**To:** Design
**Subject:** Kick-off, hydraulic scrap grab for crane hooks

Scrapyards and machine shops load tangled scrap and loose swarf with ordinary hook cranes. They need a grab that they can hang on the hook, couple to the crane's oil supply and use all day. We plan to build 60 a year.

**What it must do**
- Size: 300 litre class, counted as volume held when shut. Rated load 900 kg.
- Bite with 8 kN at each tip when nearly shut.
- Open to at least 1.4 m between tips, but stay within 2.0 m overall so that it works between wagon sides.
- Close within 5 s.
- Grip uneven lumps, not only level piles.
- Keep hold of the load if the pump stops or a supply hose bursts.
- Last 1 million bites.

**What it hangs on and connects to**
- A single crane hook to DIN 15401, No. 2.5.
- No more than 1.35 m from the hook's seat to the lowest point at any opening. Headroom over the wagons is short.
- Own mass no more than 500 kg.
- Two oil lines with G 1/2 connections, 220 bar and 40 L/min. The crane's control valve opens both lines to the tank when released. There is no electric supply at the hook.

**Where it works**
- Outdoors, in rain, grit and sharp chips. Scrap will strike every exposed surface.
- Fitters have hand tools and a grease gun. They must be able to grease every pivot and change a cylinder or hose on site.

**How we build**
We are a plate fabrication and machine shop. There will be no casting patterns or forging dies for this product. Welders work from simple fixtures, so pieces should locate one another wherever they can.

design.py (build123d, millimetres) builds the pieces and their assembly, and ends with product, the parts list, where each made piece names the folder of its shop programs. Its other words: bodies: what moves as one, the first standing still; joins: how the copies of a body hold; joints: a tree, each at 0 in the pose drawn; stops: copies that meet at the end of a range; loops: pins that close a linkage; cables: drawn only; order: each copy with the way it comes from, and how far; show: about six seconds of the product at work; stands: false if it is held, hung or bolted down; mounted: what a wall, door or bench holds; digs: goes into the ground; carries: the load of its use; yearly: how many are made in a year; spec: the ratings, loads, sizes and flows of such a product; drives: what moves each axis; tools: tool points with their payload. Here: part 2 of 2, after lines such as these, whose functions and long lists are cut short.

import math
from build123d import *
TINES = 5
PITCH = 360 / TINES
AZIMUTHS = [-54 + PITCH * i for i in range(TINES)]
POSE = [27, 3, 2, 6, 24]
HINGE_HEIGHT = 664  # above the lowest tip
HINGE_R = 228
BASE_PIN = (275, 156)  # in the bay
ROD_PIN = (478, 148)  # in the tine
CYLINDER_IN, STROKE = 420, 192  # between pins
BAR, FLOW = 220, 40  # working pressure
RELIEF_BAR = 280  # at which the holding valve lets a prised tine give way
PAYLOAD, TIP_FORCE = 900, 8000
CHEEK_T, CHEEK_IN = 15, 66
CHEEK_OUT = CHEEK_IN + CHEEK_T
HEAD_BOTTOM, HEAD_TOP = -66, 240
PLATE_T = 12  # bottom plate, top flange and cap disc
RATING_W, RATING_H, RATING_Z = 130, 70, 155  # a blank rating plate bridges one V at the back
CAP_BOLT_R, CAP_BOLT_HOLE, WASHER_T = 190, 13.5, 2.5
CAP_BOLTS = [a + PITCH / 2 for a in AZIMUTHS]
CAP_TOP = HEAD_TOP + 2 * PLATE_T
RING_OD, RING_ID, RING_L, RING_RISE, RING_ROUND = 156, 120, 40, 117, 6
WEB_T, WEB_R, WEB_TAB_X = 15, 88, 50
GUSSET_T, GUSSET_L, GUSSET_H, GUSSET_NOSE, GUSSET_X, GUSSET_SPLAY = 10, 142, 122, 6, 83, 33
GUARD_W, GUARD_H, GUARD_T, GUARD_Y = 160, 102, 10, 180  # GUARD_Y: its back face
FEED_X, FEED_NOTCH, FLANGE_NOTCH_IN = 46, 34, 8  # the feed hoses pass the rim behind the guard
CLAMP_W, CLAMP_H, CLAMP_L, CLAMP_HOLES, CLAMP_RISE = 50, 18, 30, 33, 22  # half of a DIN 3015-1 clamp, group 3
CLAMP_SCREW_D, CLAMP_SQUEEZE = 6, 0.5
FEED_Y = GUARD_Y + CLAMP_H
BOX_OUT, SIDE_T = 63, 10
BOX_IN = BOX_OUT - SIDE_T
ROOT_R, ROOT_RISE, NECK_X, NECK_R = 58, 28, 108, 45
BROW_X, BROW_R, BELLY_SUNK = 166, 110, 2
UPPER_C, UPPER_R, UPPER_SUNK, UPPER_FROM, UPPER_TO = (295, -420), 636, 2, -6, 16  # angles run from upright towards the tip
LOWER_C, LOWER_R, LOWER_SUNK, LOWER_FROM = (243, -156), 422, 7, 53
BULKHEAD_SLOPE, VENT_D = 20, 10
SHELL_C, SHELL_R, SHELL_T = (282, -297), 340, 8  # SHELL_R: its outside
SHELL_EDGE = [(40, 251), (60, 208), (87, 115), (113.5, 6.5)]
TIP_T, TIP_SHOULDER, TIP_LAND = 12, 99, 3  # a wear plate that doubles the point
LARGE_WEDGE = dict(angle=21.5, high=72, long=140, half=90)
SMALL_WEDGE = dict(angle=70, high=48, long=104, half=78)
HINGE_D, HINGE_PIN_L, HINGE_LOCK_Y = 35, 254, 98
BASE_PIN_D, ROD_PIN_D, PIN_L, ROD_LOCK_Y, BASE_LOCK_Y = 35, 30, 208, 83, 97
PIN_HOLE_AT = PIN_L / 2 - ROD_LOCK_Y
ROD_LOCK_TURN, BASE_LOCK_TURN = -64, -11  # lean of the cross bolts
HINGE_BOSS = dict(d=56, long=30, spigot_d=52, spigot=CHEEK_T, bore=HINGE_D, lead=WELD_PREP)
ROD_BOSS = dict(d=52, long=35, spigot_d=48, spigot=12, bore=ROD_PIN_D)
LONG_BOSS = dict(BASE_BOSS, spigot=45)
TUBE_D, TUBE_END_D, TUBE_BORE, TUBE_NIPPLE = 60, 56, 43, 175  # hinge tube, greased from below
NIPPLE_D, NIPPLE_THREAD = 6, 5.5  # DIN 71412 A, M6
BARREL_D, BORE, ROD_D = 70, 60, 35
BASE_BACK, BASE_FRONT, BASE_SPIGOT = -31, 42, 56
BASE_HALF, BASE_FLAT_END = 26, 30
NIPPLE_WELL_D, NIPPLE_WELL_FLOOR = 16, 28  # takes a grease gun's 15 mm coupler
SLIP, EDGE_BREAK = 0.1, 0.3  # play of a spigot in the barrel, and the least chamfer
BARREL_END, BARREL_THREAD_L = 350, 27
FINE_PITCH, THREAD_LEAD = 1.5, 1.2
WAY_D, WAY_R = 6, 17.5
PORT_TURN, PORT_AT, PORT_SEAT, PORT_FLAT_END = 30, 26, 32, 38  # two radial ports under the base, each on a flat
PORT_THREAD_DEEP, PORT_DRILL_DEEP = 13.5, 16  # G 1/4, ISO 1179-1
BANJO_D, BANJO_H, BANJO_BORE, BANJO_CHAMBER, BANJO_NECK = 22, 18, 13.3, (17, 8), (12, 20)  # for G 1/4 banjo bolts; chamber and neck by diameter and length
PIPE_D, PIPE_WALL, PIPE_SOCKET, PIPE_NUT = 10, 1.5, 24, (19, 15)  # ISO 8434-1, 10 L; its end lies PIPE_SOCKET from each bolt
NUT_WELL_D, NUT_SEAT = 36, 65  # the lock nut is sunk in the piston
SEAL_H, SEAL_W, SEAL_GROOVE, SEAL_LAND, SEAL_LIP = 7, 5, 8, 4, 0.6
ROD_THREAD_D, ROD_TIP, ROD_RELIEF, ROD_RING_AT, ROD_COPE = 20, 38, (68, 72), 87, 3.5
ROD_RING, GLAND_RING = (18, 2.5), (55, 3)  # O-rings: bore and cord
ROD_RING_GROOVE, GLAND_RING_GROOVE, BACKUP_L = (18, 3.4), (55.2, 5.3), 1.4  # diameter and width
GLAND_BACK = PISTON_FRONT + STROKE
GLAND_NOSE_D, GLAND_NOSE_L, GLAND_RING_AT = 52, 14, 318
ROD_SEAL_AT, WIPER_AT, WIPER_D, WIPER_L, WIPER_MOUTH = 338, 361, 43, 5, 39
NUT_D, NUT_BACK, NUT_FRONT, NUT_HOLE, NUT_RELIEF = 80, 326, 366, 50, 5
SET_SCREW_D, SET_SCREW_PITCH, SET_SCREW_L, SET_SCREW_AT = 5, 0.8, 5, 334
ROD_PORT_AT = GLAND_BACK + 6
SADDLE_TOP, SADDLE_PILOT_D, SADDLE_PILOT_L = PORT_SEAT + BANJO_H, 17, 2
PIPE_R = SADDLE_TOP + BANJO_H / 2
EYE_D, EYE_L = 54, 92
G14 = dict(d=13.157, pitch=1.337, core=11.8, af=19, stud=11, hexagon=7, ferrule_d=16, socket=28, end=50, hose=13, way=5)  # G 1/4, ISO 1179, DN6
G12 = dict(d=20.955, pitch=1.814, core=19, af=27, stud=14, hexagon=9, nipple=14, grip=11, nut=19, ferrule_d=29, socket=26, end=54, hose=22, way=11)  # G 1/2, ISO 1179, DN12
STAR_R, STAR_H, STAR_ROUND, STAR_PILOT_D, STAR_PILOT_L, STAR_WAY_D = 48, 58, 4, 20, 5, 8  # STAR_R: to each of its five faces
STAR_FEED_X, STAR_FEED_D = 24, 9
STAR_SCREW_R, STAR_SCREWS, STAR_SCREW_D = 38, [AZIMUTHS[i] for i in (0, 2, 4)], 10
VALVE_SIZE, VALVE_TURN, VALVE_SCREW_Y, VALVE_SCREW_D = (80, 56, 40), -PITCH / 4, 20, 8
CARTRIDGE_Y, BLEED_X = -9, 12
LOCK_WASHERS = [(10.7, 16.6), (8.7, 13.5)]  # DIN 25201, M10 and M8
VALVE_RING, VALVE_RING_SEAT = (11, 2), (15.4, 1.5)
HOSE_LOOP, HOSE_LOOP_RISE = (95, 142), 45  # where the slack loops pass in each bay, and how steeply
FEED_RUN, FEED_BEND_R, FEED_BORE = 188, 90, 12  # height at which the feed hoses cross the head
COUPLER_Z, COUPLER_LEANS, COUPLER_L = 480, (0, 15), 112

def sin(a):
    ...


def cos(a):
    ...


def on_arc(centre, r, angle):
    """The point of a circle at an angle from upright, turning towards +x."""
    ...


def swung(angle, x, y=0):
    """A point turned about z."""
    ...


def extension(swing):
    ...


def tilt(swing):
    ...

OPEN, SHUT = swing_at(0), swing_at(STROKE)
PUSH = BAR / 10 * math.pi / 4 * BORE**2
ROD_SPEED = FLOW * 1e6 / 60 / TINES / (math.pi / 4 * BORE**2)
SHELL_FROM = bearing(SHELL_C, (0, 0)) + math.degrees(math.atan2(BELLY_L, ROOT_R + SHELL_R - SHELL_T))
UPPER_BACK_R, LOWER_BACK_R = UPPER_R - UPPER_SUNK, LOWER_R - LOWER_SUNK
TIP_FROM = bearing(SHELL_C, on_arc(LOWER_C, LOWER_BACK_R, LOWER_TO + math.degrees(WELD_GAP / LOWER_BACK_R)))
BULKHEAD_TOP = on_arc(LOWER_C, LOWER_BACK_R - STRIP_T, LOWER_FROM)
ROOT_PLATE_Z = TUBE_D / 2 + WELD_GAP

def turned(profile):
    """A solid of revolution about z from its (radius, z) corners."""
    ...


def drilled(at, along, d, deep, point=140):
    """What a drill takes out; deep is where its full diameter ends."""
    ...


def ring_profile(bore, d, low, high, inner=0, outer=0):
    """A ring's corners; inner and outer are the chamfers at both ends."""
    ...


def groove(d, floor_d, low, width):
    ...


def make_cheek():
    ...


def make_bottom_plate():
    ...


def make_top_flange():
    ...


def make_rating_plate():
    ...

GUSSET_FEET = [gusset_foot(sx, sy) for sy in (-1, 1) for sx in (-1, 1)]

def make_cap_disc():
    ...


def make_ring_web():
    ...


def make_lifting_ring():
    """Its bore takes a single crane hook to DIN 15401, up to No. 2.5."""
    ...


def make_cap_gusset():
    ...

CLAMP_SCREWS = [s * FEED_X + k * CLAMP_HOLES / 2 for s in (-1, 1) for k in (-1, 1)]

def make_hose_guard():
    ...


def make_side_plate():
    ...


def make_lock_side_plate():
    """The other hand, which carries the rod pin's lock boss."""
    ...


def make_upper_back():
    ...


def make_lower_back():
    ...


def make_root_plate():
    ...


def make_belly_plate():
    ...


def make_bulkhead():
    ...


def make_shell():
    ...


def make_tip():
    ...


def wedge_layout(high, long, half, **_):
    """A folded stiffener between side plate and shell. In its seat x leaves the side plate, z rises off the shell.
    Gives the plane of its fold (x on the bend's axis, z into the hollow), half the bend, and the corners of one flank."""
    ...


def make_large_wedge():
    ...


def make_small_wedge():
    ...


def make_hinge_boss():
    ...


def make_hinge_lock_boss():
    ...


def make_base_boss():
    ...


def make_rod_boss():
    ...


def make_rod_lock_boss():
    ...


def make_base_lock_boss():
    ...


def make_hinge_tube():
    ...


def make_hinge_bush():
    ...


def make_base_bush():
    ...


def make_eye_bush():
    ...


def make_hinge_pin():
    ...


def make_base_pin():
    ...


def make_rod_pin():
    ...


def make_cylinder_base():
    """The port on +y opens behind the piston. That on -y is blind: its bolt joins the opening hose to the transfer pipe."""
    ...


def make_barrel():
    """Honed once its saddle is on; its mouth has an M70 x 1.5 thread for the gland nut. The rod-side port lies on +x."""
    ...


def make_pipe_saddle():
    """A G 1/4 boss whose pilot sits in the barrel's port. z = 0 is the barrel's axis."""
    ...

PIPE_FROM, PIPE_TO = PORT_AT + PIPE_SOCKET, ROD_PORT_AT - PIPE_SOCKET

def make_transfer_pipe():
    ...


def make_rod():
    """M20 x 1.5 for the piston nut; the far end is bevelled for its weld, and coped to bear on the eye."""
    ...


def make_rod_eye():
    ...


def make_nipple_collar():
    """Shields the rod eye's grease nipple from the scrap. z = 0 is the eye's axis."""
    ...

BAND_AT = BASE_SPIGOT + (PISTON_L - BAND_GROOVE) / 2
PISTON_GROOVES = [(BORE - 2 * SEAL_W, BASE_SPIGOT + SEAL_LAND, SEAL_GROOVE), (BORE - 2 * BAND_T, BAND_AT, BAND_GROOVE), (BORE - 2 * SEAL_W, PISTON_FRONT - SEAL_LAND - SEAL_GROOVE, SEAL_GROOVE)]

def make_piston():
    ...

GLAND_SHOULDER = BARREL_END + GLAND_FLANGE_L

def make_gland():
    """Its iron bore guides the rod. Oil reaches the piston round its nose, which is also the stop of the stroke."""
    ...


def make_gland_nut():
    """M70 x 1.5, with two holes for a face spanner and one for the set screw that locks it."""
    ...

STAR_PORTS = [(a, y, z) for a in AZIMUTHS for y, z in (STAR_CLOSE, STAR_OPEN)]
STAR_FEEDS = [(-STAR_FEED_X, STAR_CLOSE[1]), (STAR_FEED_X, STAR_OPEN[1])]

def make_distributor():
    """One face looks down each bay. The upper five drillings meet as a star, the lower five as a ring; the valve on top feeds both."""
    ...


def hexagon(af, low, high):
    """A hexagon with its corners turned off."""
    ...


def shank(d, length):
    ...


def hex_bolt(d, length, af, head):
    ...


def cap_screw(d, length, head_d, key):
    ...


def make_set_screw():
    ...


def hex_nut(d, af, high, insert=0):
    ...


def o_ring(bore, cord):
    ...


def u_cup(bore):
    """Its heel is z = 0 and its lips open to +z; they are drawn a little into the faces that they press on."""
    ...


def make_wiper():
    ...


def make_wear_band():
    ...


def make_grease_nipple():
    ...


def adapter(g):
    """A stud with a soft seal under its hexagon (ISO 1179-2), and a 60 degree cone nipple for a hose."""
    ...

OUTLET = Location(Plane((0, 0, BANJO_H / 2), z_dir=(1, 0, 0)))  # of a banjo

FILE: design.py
def banjo(holder, tube_d, socket):
    """An eye that stands on z = 0, with what holds its tube along +x. A captive soft seal lies in each face"""
    chamber_d, chamber_h = BANJO_CHAMBER
    with BuildPart() as part:
        add(turned(ring_profile(BANJO_BORE, BANJO_D, 0, BANJO_H, outer=EDGE_BREAK)))
        add(OUTLET * turned(ring_profile(G14["way"], BANJO_NECK[0], chamber_d / 2, BANJO_NECK[1])))
        add(OUTLET * holder)
        with Locations((0, 0, BANJO_H / 2)):
            Cylinder(chamber_d / 2, chamber_h, mode=Mode.SUBTRACT)
        with Locations(OUTLET):
            Cylinder(G14["way"] / 2, socket, align=(Align.CENTER, Align.CENTER, Align.MIN), mode=Mode.SUBTRACT)
        with Locations(OUTLET * Pos(0, 0, socket)):
            Cylinder(tube_d / 2, socket, align=(Align.CENTER, Align.CENTER, Align.MIN), mode=Mode.SUBTRACT)
    return part.part


def make_hose_banjo():
    f, n, e = G14["ferrule_d"] / 2, BANJO_NECK[1], G14["end"]
    ferrule = turned([(0, n), (f - 1, n), (f, n + 1), *groove(2 * f, 2 * f - 1, (n + e) / 2, 4), (f, e - 0.5), (f - 0.5, e), (0, e)])
    return banjo(ferrule, G14["hose"], G14["socket"])


def make_pipe_banjo():
    return banjo(hexagon(PIPE_NUT[0], BANJO_NECK[1], BANJO_NECK[1] + PIPE_NUT[1]), PIPE_D, PIPE_SOCKET)


def banjo_bolt(eyes):
    """Hollow from its tip, and cross-drilled at each eye."""
    length = eyes * BANJO_H + G14["stud"]
    with BuildPart() as bolt:
        add(hex_bolt(G14["d"], length, G14["af"], G14["hexagon"]))
        add(drilled((0, 0, -length), (0, 0, 1), WAY_D, length - BANJO_H / 4), mode=Mode.SUBTRACT)
        with Locations([Plane.YZ * Pos(0, -(k + 0.5) * BANJO_H) for k in range(eyes)]):
            Cylinder(G14["way"] / 2, BANJO_D, mode=Mode.SUBTRACT)
    return bolt.part


def hose_end(g):
    """A swivel nut, whose rim is z = 0, and the crimped ferrule."""
    f, n, e = g["ferrule_d"] / 2, g["nut"], g["end"]
    with BuildPart() as end:
        add(hexagon(g["af"], 0, n))
        add(turned([(0, n), (f - 2, n), (f - 2, n + 3), (f - 1, n + 3), (f, n + 4), *groove(2 * f, 2 * f - 1.2, (n + e) / 2, 4), (f, e - 1), (f - 1, e), (0, e)]))
        Cylinder(g["d"] / 2, 2 * g["grip"], mode=Mode.SUBTRACT)
        Cylinder(g["way"] / 2, 3 * e, mode=Mode.SUBTRACT)
        add(drilled((0, 0, e), (0, 0, -1), g["hose"], e - g["socket"], 180), mode=Mode.SUBTRACT)
    return end.part


def feed_hose(side, lean):
    """From the holding valve across the head, up through the rim and the clamp, to its coupler. It lies as in the head."""
    x, into = side * FEED_X, G12["end"] - G12["socket"]
    start = (*swung(VALVE_TURN, side * STAR_FEED_X), HEAD_BOTTOM + STAR_H + VALVE_SIZE[2] + G12["hexagon"] + G12["nipple"] - G12["grip"] + G12["socket"])
    bow = [(x, FEED_Y, CAP_TOP + CLAMP_RISE + CLAMP_L), (x + 2 * into * sin(lean), FEED_Y, COUPLER_Z - 2 * into * cos(lean))] if lean else []
    with BuildPart() as hose:
        with BuildLine() as path:
            FilletPolyline(start, (*start[:2], FEED_RUN), (x, FEED_Y, FEED_RUN), *bow, (x - into * sin(lean), FEED_Y, COUPLER_Z + into * cos(lean)), radius=FEED_BEND_R)
        with BuildSketch(Plane(start)):
            Circle(G12["hose"] / 2)
            Circle(FEED_BORE / 2, mode=Mode.SUBTRACT)
        sweep(path=path.wire())
    return hose.part


def make_closing_hose():
    return feed_hose(-1, COUPLER_LEANS[0])


def make_opening_hose():
    return feed_hose(1, COUPLER_LEANS[1])


def make_quick_coupler():
    """ISO 16028, plug and socket as one. Its G 1/2 stud takes the feed hose below z = 0, its G 1/2 port the crane's line"""
    with BuildPart() as coupler:
        add(shank(G12["d"], G12["nipple"]))
        add(hexagon(G12["af"], 0, 22))
        add(turned([(0, 22), (11, 22), (11, 28), (17, 28), (18, 30), (18, 38), (16.5, 40), (16.5, 54), (18, 56), (18, 62), (14, 64), (14, 78), (0, 78)]))
        add(hexagon(G12["af"], 78, COUPLER_L))
        with Locations((0, 0, COUPLER_L)):
            CounterBoreHole(G12["way"] / 2, G12["d"] / 2, G12["stud"] + 3)
    return coupler.part


def make_holding_valve():
    """Face-mounted, with its relief cartridge on one end and a capped bleed point on one side; what is inside is the unit's own."""
    length, width, height = VALVE_SIZE
    with BuildPart() as valve:
        Box(*VALVE_SIZE, align=(Align.CENTER, Align.CENTER, Align.MIN))
        chamfer(valve.edges().filter_by(Axis.Z), 5)
        for at, out, af in (((length / 2, CARTRIDGE_Y, height / 2), (1, 0, 0), 22), ((BLEED_X, -width / 2, height / 2), (0, -1, 0), 17)):
            with Locations(Plane(at, z_dir=out)):
                add(hexagon(af, 0, 9))
                Cylinder(af / 2 - 1, 25, align=(Align.CENTER, Align.CENTER, Align.MIN))
        with Locations([(x, 0, height) for x, _ in STAR_FEEDS]):
            CounterBoreHole(STAR_FEED_D / 2, G12["d"] / 2, G12["stud"] + 3)
        with Locations([(x, 0, 0) for x, _ in STAR_FEEDS]):
            Cylinder(VALVE_RING_SEAT[0] / 2, 2 * VALVE_RING_SEAT[1], mode=Mode.SUBTRACT)
        with Locations((0, -VALVE_SCREW_Y, height), (0, VALVE_SCREW_Y, height)):
            Hole((VALVE_SCREW_D + 1) / 2)
    return valve.part


def make_clamp_half():
    """Its back is z = 0, and the hose runs along y."""
    with BuildPart() as half:
        Box(CLAMP_W, CLAMP_L, CLAMP_H, align=(Align.CENTER, Align.CENTER, Align.MIN))
        fillet(half.edges().filter_by(Axis.Z), 6)
        with Locations(Plane.XZ * Pos(0, CLAMP_H)):
            Cylinder((G12["hose"] - CLAMP_SQUEEZE) / 2, 2 * CLAMP_L, mode=Mode.SUBTRACT)
        with GridLocations(CLAMP_HOLES, 0, 2, 1):
            Cylinder(3.3, 3 * CLAMP_H, mode=Mode.SUBTRACT)
    return half.part


# ================================================================ places
HEAD = Pos(0, 0, HINGE_HEIGHT)
CAP = HEAD * Pos(0, 0, CAP_TOP)
STAR = HEAD * Pos(0, 0, HEAD_BOTTOM)
VALVE = STAR * Pos(0, 0, STAR_H) * Rot(0, 0, VALVE_TURN)
BAYS = [HEAD * Rot(0, 0, a) for a in AZIMUTHS]
HINGES = [bay * Pos(HINGE_R, 0, 0) for bay in BAYS]
BASE_PINS = [bay * Pos(BASE_PIN[0], 0, BASE_PIN[1]) for bay in BAYS]
ARMS = [hinge * Rot(0, swing, 0) for hinge, swing in zip(HINGES, POSE)]
KNUCKLES = [arm * Pos(ROD_PIN[0], 0, ROD_PIN[1]) for arm in ARMS]
BARRELS = [place * Rot(0, tilt(swing), 0) for place, swing in zip(BASE_PINS, POSE)]
RODS = [barrel * Pos(0, 0, extension(swing)) for barrel, swing in zip(BARRELS, POSE)]
EYES = [rod * Pos(0, 0, CYLINDER_IN) for rod in RODS]
FLIP, SIDES = Rot(180, 0, 0), (-1, 1)


def upright(y):
    """A plate's x, y as x, z; its thickness runs from y towards -y."""
    return Pos(0, y, 0) * Rot(90, 0, 0)


def across(y, way, lean=0):
    """A round piece at y with its z along way * y; its x leans from upright."""
    return Location(Plane((0, y, 0), x_dir=(sin(lean), 0, cos(lean)), z_dir=(0, way, 0)))


def radial(y, r, lean=0):
    """A piece that stands on a round one, r from its axis."""
    return Pos(0, y, 0) * Rot(0, lean, 0) * Pos(0, 0, r)


def on_roll(centre, r, angle):
    return Pos(centre[0], 0, centre[1]) * radial(0, r, angle)


def wedge_place(size, side):
    return on_roll(SHELL_C, SHELL_R, size["angle"]) * Rot(0, 0, 90 * side) * Pos(BOX_OUT, 0, 0) * wedge_layout(**size)[0].location


def under_barrel(turn, z, r):
    """A piece that stands on a cylinder's underside, with its x towards the head."""
    return Rot(0, 0, turn) * Pos(0, 0, z) * radial(0, r, 90)


def nut_on(g, foot):
    """Where a hose's nut sits on a nipple that starts at foot."""
    return Pos(0, 0, foot + g["nipple"] - g["grip"])


CAP_BOLT_PLACES = [CAP * Rot(0, 0, a) * Pos(CAP_BOLT_R, 0, 0) for a in CAP_BOLTS]
UNDER_FLANGE = Pos(0, 0, -2 * PLATE_T) * FLIP
RATING_R = (CHEEK_OUT + RATING_W / 2 * cos(PITCH / 2)) / sin(PITCH / 2)
RATING = HEAD * Rot(0, 0, CAP_BOLTS[2]) * Pos(RATING_R, 0, RATING_Z) * Location(Plane.YZ)
ON_BANJO = Pos(0, 0, BANJO_H)
STAR_ENDS = [STAR * Rot(0, 0, a) * Location(Plane((STAR_R, y, z), x_dir=(0, 0, 1), z_dir=(1, 0, 0))) for a, y, z in STAR_PORTS]
PORT_ENDS = [barrel * under_barrel(turn, PORT_AT, PORT_SEAT) for barrel in BARRELS for turn in (PORT_TURN, -PORT_TURN)]
CLOSING_PORTS, OPENING_PORTS = PORT_ENDS[::2], PORT_ENDS[1::2]
SADDLE_PORTS = [barrel * under_barrel(-PORT_TURN, ROD_PORT_AT, SADDLE_TOP) for barrel in BARRELS]
FEED_PORTS = [VALVE * Pos(x, 0, VALVE_SIZE[2]) for x, _ in STAR_FEEDS]
FEED_ENDS = [place * nut_on(G12, G12["hexagon"]) for place in FEED_PORTS]
COUPLER_ENDS = [HEAD * Pos(s * FEED_X, FEED_Y, COUPLER_Z) * Rot(0, -lean, 0) * Pos(0, 0, G12["end"]) * FLIP for s, lean in zip(SIDES, COUPLER_LEANS)]
GUARD = CAP * upright(GUARD_Y)
CLAMPS = [GUARD * Pos(s * FEED_X, CLAMP_RISE, 0) * FLIP for s in SIDES]

if __name__ == "__main__":
    cheek, hinge_boss, hinge_lock_boss, base_boss = make_cheek(), make_hinge_boss(), make_hinge_lock_boss(), make_base_boss()
    rod_boss, rod_lock_boss, base_lock_boss, gusset = make_rod_boss(), make_rod_lock_boss(), make_base_lock_boss(), make_cap_gusset()
    side_plate, upper_back, lower_back, belly_plate, bulkhead = make_side_plate(), make_upper_back(), make_lower_back(), make_belly_plate(), make_bulkhead()
    lock_side_plate, root_plate = make_lock_side_plate(), make_root_plate()
    shell, tip, large_wedge, small_wedge, hinge_tube = make_shell(), make_tip(), make_large_wedge(), make_small_wedge(), make_hinge_tube()
    hinge_bush, base_bush, eye_bush = make_hinge_bush(), make_base_bush(), make_eye_bush()
    hinge_pin, base_pin, eye_pin = make_hinge_pin(), make_base_pin(), make_rod_pin()
    cylinder_base, barrel, pipe, saddle = make_cylinder_base(), make_barrel(), make_transfer_pipe(), make_pipe_saddle()
    rod, rod_eye, collar, piston, gland, gland_nut = make_rod(), make_rod_eye(), make_nipple_collar(), make_piston(), make_gland(), make_gland_nut()
    piston_seal, rod_seal, wiper, wear_band = u_cup(BORE - 2 * SEAL_W), u_cup(ROD_D), make_wiper(), make_wear_band()
    rod_ring, gland_ring, valve_ring = o_ring(*ROD_RING), o_ring(*GLAND_RING), o_ring(*VALVE_RING)
    backup_ring = turned(ring_profile(GLAND_RING_GROOVE[0], BORE, 0, BACKUP_L))
    nipple, coupler, clamp_half, feed_adapter, feed_end = make_grease_nipple(), make_quick_coupler(), make_clamp_half(), adapter(G12), hose_end(G12)
    hose_banjo, pipe_banjo, single_bolt, double_bolt = make_hose_banjo(), make_pipe_banjo(), banjo_bolt(1), banjo_bolt(2)
    cap_bolt, cap_nut, washer = hex_bolt(12, 45, 18, 7.5), hex_nut(12, 18, 10.8, 3.6), turned(ring_profile(13, 24, 0, WASHER_T))
    hinge_bolt, eye_bolt, base_bolt = [hex_bolt(8, length, 13, 5.3) for length in (70, 65, 60)]
    lock_nut, piston_nut, set_screw = hex_nut(8, 13, 6.8, 2.4), hex_nut(ROD_THREAD_D, 30, 18, 6), make_set_screw()
    star_washer, valve_washer = [turned(ring_profile(bore, d, 0, WASHER_T)) for bore, d in LOCK_WASHERS]
    star_screw, valve_screw, clamp_screw = hex_bolt(STAR_SCREW_D, 25, 16, 6.4), cap_screw(VALVE_SCREW_D, 55, 13, 6), cap_screw(CLAMP_SCREW_D, 45, 10, 5)
    assembly = Compound(children=[
        HEAD * Pos(0, 0, HEAD_BOTTOM - PLATE_T) * make_bottom_plate(),  # Bottom plate-1
        HEAD * Pos(0, 0, HEAD_TOP) * make_top_flange(),  # Top flange-1
        *[bay * upright(y) * cheek for bay in BAYS for y in (-CHEEK_IN, CHEEK_OUT)],  # Cheek
        RATING * make_rating_plate(),  # Rating plate-1
        *[at * across(CHEEK_OUT, 1) * hinge_boss for at in HINGES],  # Hinge boss
        *[at * across(-CHEEK_OUT, -1) * hinge_lock_boss for at in HINGES],  # Hinge lock boss
        *[at * across(CHEEK_IN, -1) * base_boss for at in BASE_PINS],  # Base boss
        *[at * across(-CHEEK_IN, 1, BASE_LOCK_TURN) * base_lock_boss for at in BASE_PINS],  # Base lock boss
        CAP * Pos(0, 0, -PLATE_T) * make_cap_disc(),  # Cap disc-1
        CAP * upright(WEB_T / 2) * make_ring_web(),  # Ring web-1
        CAP * Pos(0, 0, RING_RISE) * upright(0) * make_lifting_ring(),  # Lifting ring-1
        *[CAP * foot * upright(GUSSET_T / 2) * gusset for foot in GUSSET_FEET],  # Cap gusset
        GUARD * make_hose_guard(),  # Hose guard-1
        *[at * Pos(0, 0, WASHER_T) * cap_bolt for at in CAP_BOLT_PLACES],  # Cap bolt
        *[at * washer for at in CAP_BOLT_PLACES],  # Cap washer
        *[at * UNDER_FLANGE * cap_nut for at in CAP_BOLT_PLACES],  # Cap nut
        *[arm * on_roll(SHELL_C, SHELL_R, SHELL_FROM) * FLIP * shell for arm in ARMS],  # Shell
        *[arm * on_roll(SHELL_C, SHELL_R + TIP_T, TIP_FROM) * FLIP * tip for arm in ARMS],  # Tip
        *[arm * upright(BOX_OUT) * side_plate for arm in ARMS],  # Side plate
        *[arm * upright(-BOX_IN) * lock_side_plate for arm in ARMS],  # Lock side plate
        *[arm * on_roll(UPPER_C, UPPER_BACK_R, UPPER_FROM) * FLIP * upper_back for arm in ARMS],  # Upper back
        *[arm * on_roll(LOWER_C, LOWER_BACK_R, LOWER_FROM) * FLIP * lower_back for arm in ARMS],  # Lower back
        *[arm * radial(0, BELLY_SUNK - ROOT_R, SHELL_FROM) * belly_plate for arm in ARMS],  # Belly plate
        *[arm * radial(0, ROOT_PLATE_Z) * root_plate for arm in ARMS],  # Root plate
        *[arm * on_roll(BULKHEAD_TOP, 0, -BULKHEAD_SLOPE) * Rot(0, 0, 180) * bulkhead for arm in ARMS],  # Bulkhead
        *[arm * wedge_place(LARGE_WEDGE, s) * large_wedge for arm in ARMS for s in SIDES],  # Large wedge
        *[arm * wedge_place(SMALL_WEDGE, s) * small_wedge for arm in ARMS for s in SIDES],  # Small wedge
        *[arm * across(0, 1, -TUBE_NIPPLE) * hinge_tube for arm in ARMS],  # Hinge tube
        *[arm * across(s * BOX_OUT, s) * hinge_bush for arm in ARMS for s in SIDES],  # Hinge bush
        *[arm * radial(0, TUBE_D / 2, -TUBE_NIPPLE) * nipple for arm in ARMS],  # Hinge nipple
        *[at * across(BOX_OUT, 1) * rod_boss for at in KNUCKLES],  # Rod boss
        *[at * across(-BOX_OUT, -1, ROD_LOCK_TURN) * rod_lock_boss for at in KNUCKLES],  # Rod lock boss
        *[at * across(-HINGE_PIN_L / 2, 1) * hinge_pin for at in HINGES],  # Hinge pin
        *[at * radial(-HINGE_LOCK_Y, HINGE_BOSS["d"] / 2) * hinge_bolt for at in HINGES],  # Hinge bolt
        *[at * radial(-HINGE_LOCK_Y, HINGE_BOSS["d"] / 2, 180) * lock_nut for at in HINGES],  # Hinge nut
        *[at * across(-BASE_LOCK_Y - PIN_HOLE_AT, 1, BASE_LOCK_TURN) * base_pin for at in BASE_PINS],  # Base pin
        *[at * radial(-BASE_LOCK_Y, LONG_BOSS["spigot_d"] / 2, BASE_LOCK_TURN) * base_bolt for at in BASE_PINS],  # Base pin bolt
        *[at * radial(-BASE_LOCK_Y, LONG_BOSS["spigot_d"] / 2, BASE_LOCK_TURN + 180) * lock_nut for at in BASE_PINS],  # Base pin nut
        *[at * across(-PIN_L / 2, 1, ROD_LOCK_TURN) * eye_pin for at in KNUCKLES],  # Rod pin
        *[at * radial(-ROD_LOCK_Y, ROD_BOSS["d"] / 2, ROD_LOCK_TURN) * eye_bolt for at in KNUCKLES],  # Rod pin bolt
        *[at * radial(-ROD_LOCK_Y, ROD_BOSS["d"] / 2, ROD_LOCK_TURN + 180) * lock_nut for at in KNUCKLES],  # Rod pin nut
        *[at * cylinder_base for at in BARRELS],  # Cylinder base
        *[at * Rot(0, 0, -PORT_TURN) * barrel for at in BARRELS],  # Barrel
        *[at * Pos(*swung(-PORT_TURN, PIPE_R), PIPE_FROM) * pipe for at in BARRELS],  # Transfer pipe
        *[at * under_barrel(-PORT_TURN, ROD_PORT_AT, 0) * saddle for at in BARRELS],  # Pipe saddle
        *[at * across(s * BASE_HALF, s) * base_bush for at in BARRELS for s in SIDES],  # Base bush
        *[at * radial(0, NIPPLE_WELL_FLOOR, -90) * nipple for at in BARRELS],  # Base nipple
        *[at * gland for at in BARRELS],  # Gland
        *[at * gland_nut for at in BARRELS],  # Gland nut
        *[at * Pos(0, 0, SET_SCREW_AT) * radial(0, NUT_D / 2, 90) * set_screw for at in BARRELS],  # Gland set screw
        *[at * Pos(0, 0, GLAND_RING_AT + (GLAND_RING_GROOVE[1] - BACKUP_L) / 2) * gland_ring for at in BARRELS],  # Gland O-ring
        *[at * Pos(0, 0, GLAND_RING_AT + GLAND_RING_GROOVE[1] - BACKUP_L) * backup_ring for at in BARRELS],  # Back-up ring
        *[at * Pos(0, 0, ROD_SEAL_AT + SEAL_GROOVE) * FLIP * rod_seal for at in BARRELS],  # Rod seal
        *[at * Pos(0, 0, WIPER_AT) * wiper for at in BARRELS],  # Wiper
        *[at * rod for at in RODS],  # Rod
        *[at * across(0, 1, -90) * rod_eye for at in EYES],  # Rod eye
        *[at * radial(0, 0, -90) * collar for at in EYES],  # Nipple collar
        *[at * radial(0, EYE_D / 2, -90) * nipple for at in EYES],  # Eye nipple
        *[at * across(s * EYE_L / 2, s) * eye_bush for at in EYES for s in SIDES],  # Eye bush
        *[at * piston for at in RODS],  # Piston
        *[at * Pos(0, 0, NUT_SEAT) * FLIP * piston_nut for at in RODS],  # Piston nut
        *[at * Pos(0, 0, ROD_RING_AT + ROD_RING_GROOVE[1] / 2) * rod_ring for at in RODS],  # Piston O-ring
        *[at * seat * piston_seal for at in RODS for seat in (Pos(0, 0, PISTON_GROOVES[0][1] + SEAL_GROOVE) * FLIP, Pos(0, 0, PISTON_GROOVES[2][1]))],  # Piston seal
        *[at * Pos(0, 0, BAND_AT) * wear_band for at in RODS],  # Wear band
        *[at * hose_banjo for at in PORT_ENDS],  # Cylinder hose end
        *[at * pipe_banjo for back, front in zip(OPENING_PORTS, SADDLE_PORTS) for at in (back * ON_BANJO * Rot(0, 0, 180), front)],  # Pipe banjo
        *[at * ON_BANJO * single_bolt for pair in zip(CLOSING_PORTS, SADDLE_PORTS) for at in pair],  # Cylinder banjo bolt
        *[at * ON_BANJO * ON_BANJO * double_bolt for at in OPENING_PORTS],  # Double banjo bolt
        STAR * make_distributor(),  # Distributor-1
        *[STAR * Rot(0, 0, a) * Pos(STAR_SCREW_R, 0, -PLATE_T - WASHER_T) * FLIP * star_screw for a in STAR_SCREWS],  # Distributor screw
        *[STAR * Rot(0, 0, a) * Pos(STAR_SCREW_R, 0, -PLATE_T) * FLIP * star_washer for a in STAR_SCREWS],  # Distributor washer
        *[at * hose_banjo for at in STAR_ENDS],  # Distributor hose end
        *[at * ON_BANJO * single_bolt for at in STAR_ENDS],  # Distributor banjo bolt
        VALVE * make_holding_valve(),  # Holding valve-1
        *[VALVE * Pos(x, 0, VALVE_RING_SEAT[1] / 2) * valve_ring for x, _ in STAR_FEEDS],  # Valve O-ring
        *[VALVE * Pos(0, s * VALVE_SCREW_Y, VALVE_SIZE[2] + WASHER_T) * valve_screw for s in SIDES],  # Valve screw
        *[VALVE * Pos(0, s * VALVE_SCREW_Y, VALVE_SIZE[2]) * valve_washer for s in SIDES],  # Valve washer
        *[at * feed_adapter for at in FEED_PORTS],  # Feed adapter
        *[at * feed_end for at in FEED_ENDS + COUPLER_ENDS],  # Feed hose end
        HEAD * make_closing_hose(),  # Closing hose-1
        HEAD * make_opening_hose(),  # Opening hose-1
        *[at * FLIP * Pos(0, 0, G12["nipple"] - G12["grip"]) * coupler for at in COUPLER_ENDS],  # Quick coupler
        *[at * half * clamp_half for at in CLAMPS for half in (Pos(), Pos(0, 0, 2 * CLAMP_H) * FLIP)],  # Hose clamp
        *[GUARD * Pos(x, CLAMP_RISE, -2 * CLAMP_H) * FLIP * clamp_screw for x in CLAMP_SCREWS],  # Clamp screw
    ])


# ================================================================ product
RED, GREY, SILVER = "#ee421c paint", "#aeb8c2 paint", "#c9cdd0 paint"
S355, BRONZE = "structural steel S355", "phosphor bronze"


def made(folder, finish, material=S355, **more):
    return {"folder": folder, "material": material, "finish": finish, **more}


def bought(name, material, finish, grams, **more):
    return {"bought": name, "material": material, "finish": finish, "grams": grams, **more}


def thread(male, d, pitch, start, end):
    return {"male": male, "d": d, "pitch": pitch, "from": start, "to": end}


def pipe_thread(male, g, low, high, x=0):
    return thread(male, g["d"], g["pitch"], [x, 0, low], [x, 0, high])


def adapter_entry(g, size, grams):
    return bought(f"hydraulic adapter {size} x {size}, soft-sealed stud, 400 bar", "zinc steel", "zinc steel", grams,
                  threads=[pipe_thread(True, g, -g["stud"], 0), pipe_thread(True, g, g["hexagon"], g["hexagon"] + g["nipple"])])


def banjo_bolt_entry(kind, eyes, grams):
    tip = -eyes * BANJO_H - G14["stud"]
    return bought(f"{kind} G 1/4 x {-tip}, 420 bar", "zinc steel", "zinc steel", grams, threads=[pipe_thread(True, G14, tip, tip + PORT_DRILL_DEEP)])


NIPPLE = bought("cone-head grease nipple DIN 71412 A M6", "zinc steel", "zinc steel", 3, threads=[thread(True, NIPPLE_D, 1, [0, 0, -NIPPLE_THREAD], [0, 0, 0])])
FEED_HOSE = bought("hydraulic hose DN12, ISO 18752, 350 bar, least bend radius 90", "rubber NBR", "black rubber", 400, tube=G12["hose"])
SMALL_END = bought("hose end DN6, banjo eye G 1/4 with captive seals, crimped, 420 bar", "zinc steel", "zinc steel", 50)
BANJO_BOLT = banjo_bolt_entry("banjo bolt", 1, 40)
pieces = {
    "Bottom plate": made("bottom_plate", RED), "Top flange": made("top_flange", RED), "Cheek": made("cheek", RED), "Rating plate": made("rating_plate", RED),
    "Hinge boss": made("hinge_boss", RED), "Hinge lock boss": made("hinge_lock_boss", RED),
    "Base boss": made("base_boss", RED), "Rod boss": made("rod_boss", RED),
    "Base lock boss": made("base_lock_boss", RED), "Rod lock boss": made("rod_lock_boss", RED),
    "Cap disc": made("cap_disc", GREY), "Ring web": made("ring_web", GREY), "Lifting ring": made("lifting_ring", GREY),
    "Cap gusset": made("cap_gusset", GREY), "Hose guard": made("hose_guard", GREY),
    "Shell": made("shell", RED, "wear steel 450 HB"), "Tip": made("tip", RED, "wear steel 450 HB"),
    "Side plate": made("side_plate", RED), "Lock side plate": made("lock_side_plate", RED),
    "Upper back": made("upper_back", RED), "Lower back": made("lower_back", RED),
    "Belly plate": made("belly_plate", RED), "Root plate": made("root_plate", RED), "Bulkhead": made("bulkhead", RED),
    "Large wedge": made("large_wedge", RED), "Small wedge": made("small_wedge", RED), "Hinge tube": made("hinge_tube", RED),
    "Hinge bush": made("hinge_bush", "bronze", BRONZE), "Base bush": made("base_bush", "bronze", BRONZE), "Eye bush": made("eye_bush", "bronze", BRONZE),
    "Hinge pin": made("hinge_pin", RED, "alloy steel 42CrMo4"),
    "Base pin": made("base_pin", "blackened steel", "alloy steel 42CrMo4"), "Rod pin": made("rod_pin", "blackened steel", "alloy steel 42CrMo4"),
    "Cylinder base": made("cylinder_base", SILVER),
    "Barrel": made("barrel", SILVER, threads=[thread(True, BARREL_D, FINE_PITCH, [0, 0, BARREL_END - BARREL_THREAD_L], [0, 0, BARREL_END])]),
    "Transfer pipe": made("transfer_pipe", SILVER), "Pipe saddle": made("pipe_saddle", SILVER),
    "Gland": made("gland", "blackened steel", "ductile iron"),
    "Gland nut": made("gland_nut", SILVER, threads=[thread(False, BARREL_D, FINE_PITCH, [0, 0, NUT_BACK], [0, 0, GLAND_SHOULDER - NUT_RELIEF]),
                                                    thread(False, SET_SCREW_D, SET_SCREW_PITCH, [NUT_D / 2, 0, SET_SCREW_AT], [BARREL_D / 2, 0, SET_SCREW_AT])]),
    "Rod": made("rod", "chrome", "steel C45", threads=[thread(True, ROD_THREAD_D, FINE_PITCH, [0, 0, ROD_TIP], [0, 0, ROD_RELIEF[0]])]),
    "Rod eye": made("rod_eye", SILVER), "Nipple collar": made("nipple_collar", SILVER),
    "Piston": made("piston", "steel", "steel C45"), "Distributor": made("distributor", "zinc steel", "free-cutting steel 11SMnPb30"),
    "Cap bolt": {"bought": "ISO4017 M12x45", "finish": "blackened steel"}, "Cap washer": {"bought": "ISO7089 M12", "finish": "blackened steel"}, "Cap nut": {"bought": "ISO7040 M12"},
    "Hinge bolt": {"bought": "ISO4017 M8x70", "finish": RED}, "Hinge nut": {"bought": "ISO7040 M8", "finish": RED},
    "Base pin bolt": {"bought": "ISO4017 M8x60"}, "Base pin nut": {"bought": "ISO7040 M8"},
    "Rod pin bolt": {"bought": "ISO4017 M8x65"}, "Rod pin nut": {"bought": "ISO7040 M8"},
    "Piston nut": {"bought": "ISO10511 M20x1.5"}, "Distributor screw": {"bought": "ISO4017 M10x25"},
    "Valve screw": {"bought": "ISO4762 M8x55"}, "Clamp screw": {"bought": "ISO4762 M6x45"},
    "Distributor washer": bought("wedge-lock washer pair DIN 25201 M10", "zinc steel", "zinc steel", 2.5),
    "Valve washer": bought("wedge-lock washer pair DIN 25201 M8", "zinc steel", "zinc steel", 1.5),
    "Gland set screw": bought("brass-tipped set screw M5 x 5", "zinc steel", "blackened steel", 0.6, threads=[thread(True, SET_SCREW_D, SET_SCREW_PITCH, [0, 0, -SET_SCREW_L], [0, 0, 0])]),
    "Hinge nipple": NIPPLE, "Base nipple": NIPPLE, "Eye nipple": NIPPLE,
    "Gland O-ring": {"bought": "ORING 55x3", "material": "rubber NBR"}, "Piston O-ring": {"bought": "ORING 18x2.5", "material": "rubber NBR"},
    "Valve O-ring": {"bought": "ORING 11x2", "material": "rubber NBR"},
    "Back-up ring": bought("back-up ring 55.2 x 60 x 1.4, nitrile 90 Shore", "rubber NBR", "black rubber", 1),
    "Rod seal": bought("U-cup 35 x 45 x 7, polyurethane, 400 bar", "TPU", "blue", 4),
    "Piston seal": bought("U-cup 50 x 60 x 7, polyurethane, 400 bar", "TPU", "blue", 6),
    "Wiper": bought("rod wiper 35 x 43 x 5, nitrile", "rubber NBR", "black rubber", 4),
    "Wear band": bought("split piston guide ring 57 x 60 x 9.7", "PTFE", "brown plastic", 8, flexible=True),
    "Feed adapter": adapter_entry(G12, "G 1/2", 85),
    "Pipe banjo": bought("banjo coupling 10 L with cutting ring and nut, eye G 1/4 with captive seals, 420 bar", "zinc steel", "zinc steel", 60),
    "Cylinder banjo bolt": BANJO_BOLT, "Distributor banjo bolt": BANJO_BOLT, "Double banjo bolt": banjo_bolt_entry("double banjo bolt", 2, 52),
    "Cylinder hose end": SMALL_END, "Distributor hose end": SMALL_END,
    "Feed hose end": bought("hose end DN12, G 1/2 swivel nut, crimped, 350 bar", "zinc steel", "zinc steel", 160, threads=[pipe_thread(False, G12, 0, G12["grip"])]),
    "Closing hose": FEED_HOSE, "Opening hose": FEED_HOSE,
    "Quick coupler": bought("flat-face quick coupler ISO 16028, G 1/2, 350 bar", "zinc steel", "zinc steel", 480,
                            threads=[pipe_thread(True, G12, -G12["nipple"], 0), pipe_thread(False, G12, COUPLER_L - G12["stud"] - 3, COUPLER_L)]),
    "Holding valve": bought(f"counterbalance valve with bleed point, face-mounted, G 1/2, relief at {RELIEF_BAR} bar, pilot ratio 4, 70 L/min, 350 bar", "zinc steel", "zinc steel", 1350,
                            threads=[pipe_thread(False, G12, VALVE_SIZE[2] - G12["stud"] - 3, VALVE_SIZE[2], x) for x, _ in STAR_FEEDS]),
    "Hose clamp": bought("pipe clamp half DIN 3015-1, group 3, 22 mm", "PP", "dark green plastic", 14),
}


def one(name, i):
    return f"{name}-{i + 1}"


def two(name, i):
    return [f"{name}-{2 * i + 1}", f"{name}-{2 * i + 2}"]


def every(name, count):
    return [one(name, i) for i in range(count)]

def side_plates(i):
    return [one("Lock side plate", i), one("Side plate", i)]


def spot(place, x=0, y=0, z=0):
    return [round(v, 3) for v in (place * Pos(x, y, z)).position]


def way(place, x=0, y=0, z=0):
    return [round(v, 6) for v in ((place * Pos(x, y, z)).position - place.position).normalized()]


def put(copies, side=None, travel=0, **more):
    step = {"put": [copies] if isinstance(copies, str) else copies, **more}
    return {**step, "from": side, "travel": travel} if side else step


def group(name, steps):
    return {"group": name, "steps": steps}


UP, DOWN = [0, 0, 1], [0, 0, -1]
STRIPS = ("Belly plate", "Root plate", "Lower back", "Bulkhead", "Upper back")
bodies, joins, joints, loops, stops, drives = {"head": []}, [], [], [], [], []
for i, swing in enumerate(POSE):
    n, axis, out = i + 1, way(BAYS[i], y=1), extension(swing)
    tine, cylinder, ram = f"tine {n}", f"barrel {n}", f"rod {n}"
    bodies[tine] = [one(p, i) for p in ("Shell", "Tip", *STRIPS, "Hinge tube", "Hinge nipple", "Rod boss", "Rod lock boss", "Rod pin", "Rod pin bolt", "Rod pin nut")]
    bodies[tine] += side_plates(i) + [c for p in ("Large wedge", "Small wedge", "Hinge bush") for c in two(p, i)]
    bodies[cylinder] = [one(p, i) for p in ("Cylinder base", "Barrel", "Double banjo bolt", "Transfer pipe", "Pipe saddle", "Base nipple", "Gland", "Gland nut", "Gland set screw", "Gland O-ring", "Back-up ring", "Rod seal", "Wiper")]
    bodies[cylinder] += [c for p in ("Base bush", "Cylinder hose end", "Pipe banjo", "Cylinder banjo bolt") for c in two(p, i)]
    bodies[ram] = [one(p, i) for p in ("Rod", "Rod eye", "Nipple collar", "Eye nipple", "Piston", "Piston nut", "Piston O-ring", "Wear band")] + two("Eye bush", i) + two("Piston seal", i)
    joints += [
        {"name": tine, "type": "hinge", "on": "head", "moves": tine, "at": spot(HINGES[i]), "axis": axis, "range": [OPEN - swing, SHUT - swing]},
        {"name": f"cylinder pivot {n}", "type": "hinge", "on": "head", "moves": cylinder, "at": spot(BASE_PINS[i]), "axis": axis, "range": [tilt(OPEN) - tilt(swing), tilt(SHUT) - tilt(swing)]},
        {"name": f"cylinder {n}", "type": "slide", "on": cylinder, "moves": ram, "at": spot(BARRELS[i], z=GLAND_BACK), "axis": way(BARRELS[i], z=1), "range": [-out, STROKE - out]}]
    loops.append({"between": [ram, tine], "at": spot(KNUCKLES[i]), "axis": axis})
    stops += [{"joint": f"cylinder {n}", "at": -out, "between": [one("Piston", i), one("Cylinder base", i)]},
              {"joint": f"cylinder {n}", "at": STROKE - out, "between": [one("Piston", i), one("Gland", i)]}]
    # The ratings are those of the closing stroke; opening, it pulls with 41 kN at 71 mm/s
    drives.append({"joint": f"cylinder {n}", "by": [one("Barrel", i), one("Piston", i)], "rated": round(PUSH, -3), "peak": round(PUSH, -3), "speed": round(ROD_SPEED)})

    # The barrel's V is filled to its root and oil-tight. The base bosses and the rod have 6 mm fillets whose toes are ground smooth.
    # The other seams are MAG fillets, dressed flush where a bush's flange bears. The beads are not drawn
    cheeks, sides = two("Cheek", i), side_plates(i)
    welds = [(c, p) for c in cheeks for p in ("Bottom plate-1", "Top flange-1")] + [(cheeks[1], two("Cheek", (i + 1) % TINES)[0])]
    welds += [(cheeks[0], one("Hinge lock boss", i)), (cheeks[0], one("Base lock boss", i)), (cheeks[1], one("Hinge boss", i)), (cheeks[1], one("Base boss", i))]
    welds += [(s, one(p, i)) for s in sides for p in ("Shell", "Tip", *STRIPS, "Hinge tube")]
    welds += [(sides[0], one("Rod lock boss", i)), (sides[1], one("Rod boss", i))]
    welds += [(w, to) for p in ("Large wedge", "Small wedge") for w, s in zip(two(p, i), sides) for to in (s, one("Shell", i))]
    welds += [(one(a, i), one(b, i)) for a, b in (("Tip", "Shell"), ("Tip", "Lower back"), ("Bulkhead", "Shell"), ("Lower back", "Shell"), ("Lower back", "Bulkhead"),
                                                  ("Belly plate", "Shell"), ("Root plate", "Shell"), ("Root plate", "Hinge tube"),
                                                  ("Cylinder base", "Barrel"), ("Pipe saddle", "Barrel"), ("Rod", "Rod eye"), ("Rod eye", "Nipple collar"))]
    joins += [[a, b, "weld"] for a, b in welds]
    joins += [[b, one(seat, i), "press"] for p, seat in (("Hinge bush", "Hinge tube"), ("Base bush", "Cylinder base"), ("Eye bush", "Rod eye")) for b in two(p, i)]
    # Each banjo's nut swages its cutting ring into the transfer pipe.
    joins += [[end, one("Transfer pipe", i), "crimp"] for end in two("Pipe banjo", i)]
    # The U-cups are stretched onto the floors of their grooves, whose walls leave them 1 mm of float
    joins += [[seal, one("Piston", i), "press"] for seal in two("Piston seal", i)]
joins += [[a, b, "weld"] for a, b in [("Ring web-1", "Cap disc-1"), ("Ring web-1", "Lifting ring-1"), ("Hose guard-1", "Cap disc-1")] + [(g, p) for g in every("Cap gusset", 4) for p in ("Cap disc-1", "Ring web-1")]]
joins += [["Rating plate-1", cheek, "weld"] for cheek in (two("Cheek", 2)[1], two("Cheek", 3)[0])]

FEED_HOSES = [(hose, one("Feed hose end", k), one("Feed hose end", k + 2)) for k, hose in enumerate(("Closing hose-1", "Opening hose-1"))]
joins += [[hose, end, "crimp"] for hose, *ends in FEED_HOSES for end in ends]


def head_steps():
    steps = [put("Bottom plate-1")]
    for i in range(TINES):
        left, right, (first, second) = way(BAYS[i], y=-1), way(BAYS[i], y=1), two("Cheek", i)
        steps += [group(f"lock cheek {i + 1}", [put(first), put(one("Hinge lock boss", i), left, 20), put(one("Base lock boss", i), right, 55)]), put(f"@lock cheek {i + 1}", UP, 330),
                  group(f"plain cheek {i + 1}", [put(second), put(one("Hinge boss", i), right, 20), put(one("Base boss", i), left, 20)]), put(f"@plain cheek {i + 1}", UP, 330)]
    return steps + [put("Rating plate-1", UP, 160), put("Top flange-1", UP, 30)]


def tine_steps(i):
    """Nibs, spigots and the shell's tongue set the box; the welding fixture holds it shut and has a stop for each wedge."""
    arm = ARMS[i]
    left, right, sides = way(arm, y=-1), way(arm, y=1), side_plates(i)
    steps = [put(one("Shell", i)), put(sides[0], left, 260)]
    steps += [put(one(p, i), right, 350) for p in ("Hinge tube", *STRIPS)]
    steps += [put(sides[1], right, 260), put(one("Rod lock boss", i), left, 20), put(one("Rod boss", i), right, 20)]
    steps += [put(w, way(arm, sin(size["angle"]), s, cos(size["angle"])), 120) for p, size in (("Large wedge", LARGE_WEDGE), ("Small wedge", SMALL_WEDGE)) for w, s in zip(two(p, i), SIDES)]
    steps += [put(one("Tip", i), way(arm, sin(SHELL_EDGE[-1][0]), 0, cos(SHELL_EDGE[-1][0])), 60)]
    steps += [put(b, side, 60) for b, side in zip(two("Hinge bush", i), (left, right))]
    return steps + [put(one("Hinge nipple", i), way(arm, -sin(TUBE_NIPPLE), 0, cos(TUBE_NIPPLE)), 40)]


def cylinder_steps(i):
    at, n = BARRELS[i], i + 1
    back, front, over, under, left, right = way(at, z=-1), way(at, z=1), way(at, x=-1), way(at, x=1), way(at, y=-1), way(at, y=1)
    closing, opening, banjos, bolts = way(CLOSING_PORTS[i], z=1), way(OPENING_PORTS[i], z=1), two("Pipe banjo", i), two("Cylinder banjo bolt", i)
    # The barrel is honed between its two welds; the fixture for the second clocks the saddle to the base's flats.
    shell = [put(one("Barrel", i)), put(one("Pipe saddle", i), opening, 10), put(one("Cylinder base", i), back, 20),
             *[put(b, side, 35) for b, side in zip(two("Base bush", i), (left, right))], put(one("Base nipple", i), over, 25)]
    sealed_gland = [put(one("Gland", i)), *[put(one(p, i), in_place="opened") for p in ("Rod seal", "Wiper", "Back-up ring", "Gland O-ring")]]
    sealed_piston = [put(one("Piston", i)), *[put(c, in_place="opened") for c in (*two("Piston seal", i), one("Wear band", i))]]
    ram = [put(one("Rod", i)), put(one("Rod eye", i), front, 20), put(one("Nipple collar", i), over, 20), *[put(b, side, 55) for b, side in zip(two("Eye bush", i), (left, right))],
           put(one("Eye nipple", i), over, 25), group(f"gland {n}", sealed_gland), group(f"piston {n}", sealed_piston),
           put(one("Gland nut", i), back, 360), put(f"@gland {n}", back, 360), put(one("Piston O-ring", i), in_place="opened"), put(f"@piston {n}", back, 80), put(one("Piston nut", i), back, 30)]
    pipe = [put(one("Transfer pipe", i)), put(banjos[0], back, 20), put(banjos[1], front, 20)]
    # The gland nut goes in with the ram and is then screwed home
    return [*shell, group(f"ram {n}", ram), put(f"@ram {n}", front, 340), put(one("Gland set screw", i), under, 10),
            *[put(end, out, 20) for end, out in zip(two("Cylinder hose end", i), (closing, opening))], group(f"pipe {n}", pipe), put(f"@pipe {n}", opening, 20),
            put(bolts[0], closing, 40), put([one("Double banjo bolt", i), bolts[1]], opening, 60)]


def hang_steps(i):
    """The cylinder is pinned to the head, its two hoses are bolted on through the open bay, the tine slides over its rod, and the three pins are locked."""
    n, left, out = i + 1, way(BAYS[i], y=-1), way(BAYS[i], x=1)
    steps = [group(f"cylinder unit {n}", cylinder_steps(i)), put(f"@cylinder unit {n}", out, 200), put(one("Base pin", i), left, 220),
             *[put(two(p, i), path=[[200 * v for v in out], [0, 0, -120]]) for p in ("Distributor hose end", "Distributor banjo bolt")],
             group(f"tine unit {n}", tine_steps(i)), put(f"@tine unit {n}", way(BARRELS[i], z=1), 650), put(one("Hinge pin", i), left, 250), put(one("Rod pin", i), left, 220)]
    for bolt, nut, at, lean in (("Hinge bolt", "Hinge nut", HINGES[i], 0), ("Base pin bolt", "Base pin nut", BASE_PINS[i], BASE_LOCK_TURN), ("Rod pin bolt", "Rod pin nut", KNUCKLES[i], ROD_LOCK_TURN)):
        steps += [put(one(bolt, i), way(at, sin(lean), 0, cos(lean)), 80), put(one(nut, i), way(at, -sin(lean), 0, -cos(lean)), 18)]
    return steps


feeds = [step for (hose, low, high), top in zip(FEED_HOSES, COUPLER_ENDS)
         for step in (group(f"{hose} made up", [put(hose), put(low, DOWN, 40), put(high, way(top, z=-1), 40)]), put(f"@{hose} made up", UP, 40))]
# The feed hoses are tightened on the bench, and led out through a bay as the manifold goes down.
manifold = [put("Distributor-1"), put(every("Valve O-ring", 2), UP, 10), put("Holding valve-1", UP, 40),
            put(every("Valve washer", 2), UP, 10), put(every("Valve screw", 2), UP, 60), put(every("Feed adapter", 2), UP, 25), *feeds]
cap = [put("Cap disc-1"), put("Ring web-1", UP, 20), put("Lifting ring-1", [0, -1, 0], 40), put(every("Cap gusset", 4), UP, 200), put("Hose guard-1", UP, 20)]
# Each weldment is bored and painted before its bushes go in; the clamp screws are set in thread locker
order = [*head_steps(), group("manifold", manifold), put("@manifold", UP, 340), put(every("Distributor washer", 3), DOWN, 10), put(every("Distributor screw", 3), DOWN, 30),
         *[s for i in range(TINES) for s in hang_steps(i)],
         group("cap", cap), put("@cap", path=[[0, 0, 10], [0, -100, 0], [0, 0, 320]]), put(every("Cap washer", TINES), UP, 10), put(every("Cap bolt", TINES), UP, 50),
         *[put(c, path=[[0, 0, -20], [150 * v for v in way(at, x=1)]]) for c, at in zip(every("Cap nut", TINES), CAP_BOLT_PLACES)],
         put(["Hose clamp-1", "Hose clamp-3"], [0, 1, 0], 50), put(["Hose clamp-2", "Hose clamp-4"], [0, 1, 0], 30), put(every("Clamp screw", 4), [0, 1, 0], 50),
         *[put(c, way(at, z=-1), 20) for c, at in zip(every("Quick coupler", 2), COUPLER_ENDS)]]

# Supply: the crane's power pack, 220 bar and 40 L/min, through its relief valve and a 4/3 valve whose spring centre opens both lines to the tank. The grab has no electrics.
# Closing line: coupler 1, DN12 hose, holding valve, upper gallery of the distributor, five DN6 hoses, the piston side of each cylinder (2.7 L).
# Opening line: coupler 2, DN12 hose, which also pilots the holding valve open, lower gallery, five DN6 hoses, transfer pipes, rod sides (1.8 L).
# Stop: the crane's stop button cuts the pump and centres its valve; the holding valve then keeps the tines shut.
# Overload: that valve relieves prised or warming cylinders at 280 bar, and its bleed point drains them for a fitter.
# Closing against an unseated coupler 2 raises the opening line to 333 bar, so nothing in it is rated under 350.
# The cables are DN6 hoses to ISO 18752, 420 bar, with an abrasion cover, least bend radius 50, and 315 and 330 mm between their ferrules.
# They hang free and bend to 58 mm at the least; their loops are not fixed to the head
STAR_OUTLETS, PORT_OUTLETS = [at * OUTLET for at in STAR_ENDS], [at * OUTLET for at in PORT_ENDS]
cables = []
for k, (start, end, (_, y, _)) in enumerate(zip(STAR_OUTLETS, PORT_OUTLETS, STAR_PORTS)):
    bay = BAYS[k // 2]
    cables.append({"d": G14["hose"], "finish": "black rubber", "through": [
        *[["head", spot(start, z=G14[at]), UP] for at in ("socket", "end")],
        ["head", spot(bay, HOSE_LOOP[0], y, HOSE_LOOP[1]), way(bay, cos(HOSE_LOOP_RISE), 0, sin(HOSE_LOOP_RISE))],
        *[[f"barrel {k // 2 + 1}", spot(end, z=G14[at]), way(end, z=-1)] for at in ("end", "socket")]]})


def all_cylinders(out):
    return {f"cylinder {i + 1}": out - extension(swing) for i, swing in enumerate(POSE)}


TIP = on_arc(SHELL_C, SHELL_R - SHELL_T / 2, SHELL_EDGE[-1][0])
PASSAGES = [(COUPLER_ENDS[0], -COUPLER_L + 10, STAR_OUTLETS[0], (0, 0, G14["socket"] - 2)), (COUPLER_ENDS[1], -COUPLER_L + 10, STAR_OUTLETS[1], (0, 0, G14["socket"] - 2)),
            (PORT_OUTLETS[0], G14["socket"] - 2, BARRELS[0], (0, 0, BASE_SPIGOT)), (PORT_OUTLETS[1], G14["socket"] - 2, BARRELS[0], (0, (BORE + ROD_D) / 4, GLAND_BACK - 10))]
product = {
    "name": "Five-tine hydraulic orange-peel grab, size 300",
    "yearly": 60,
    "pieces": pieces, "bodies": bodies, "joins": joins, "joints": joints, "loops": loops, "stops": stops, "drives": drives, "cables": cables, "order": order,
    "tools": [{"on": one("Shell", i), "at": spot(arm, TIP[0], 0, TIP[1]), "payload_kg": PAYLOAD / TINES} for i, arm in enumerate(ARMS)],
    "show": [{"move": all_cylinders(0), "seconds": 1}, {"move": all_cylinders(STROKE), "seconds": 4}, {"move": all_cylinders(STROKE), "seconds": 0.5}, {"move": all_cylinders(0), "seconds": 2.7}],
    "carries": [{"on": every("Shell", TINES), "newtons": round(PAYLOAD * 9.81, -2)}],
    # The ring is not bolted down: it swings on the crane's hook
    "stands": False, "mounted": ["Lifting ring-1"], "digs": every("Shell", TINES) + every("Tip", TINES),
    "spec": {
        "grams": 450000,
        "work": [{"drive": f"cylinder {i + 1}", "by": "fluid", "rated": round(PUSH, -3), "out": f"tine {i + 1}", "travel": round(SHUT - OPEN), "newtons": round(TIP_FORCE * math.hypot(*TIP), -4)} for i in range(TINES)],
        "loads": [{"in": "Barrel-1", "bar": RELIEF_BAR}, {"in": "Distributor-1", "bar": RELIEF_BAR},
                  {"on": "Shell-1", "newtons": TIP_FORCE, "at": spot(ARMS[0], TIP[0], 0, TIP[1]), "way": way(ARMS[0], -TIP[1], 0, TIP[0])}],
        "flows": [{"of": "hydraulic oil", "bar": BAR, "bore": 4, "in": spot(start, z=z), "out": spot(end, *at)} for start, z, end, at in PASSAGES],
        "mates": [[coupler, "G1/2"] for coupler in every("Quick coupler", 2)],
    },
}
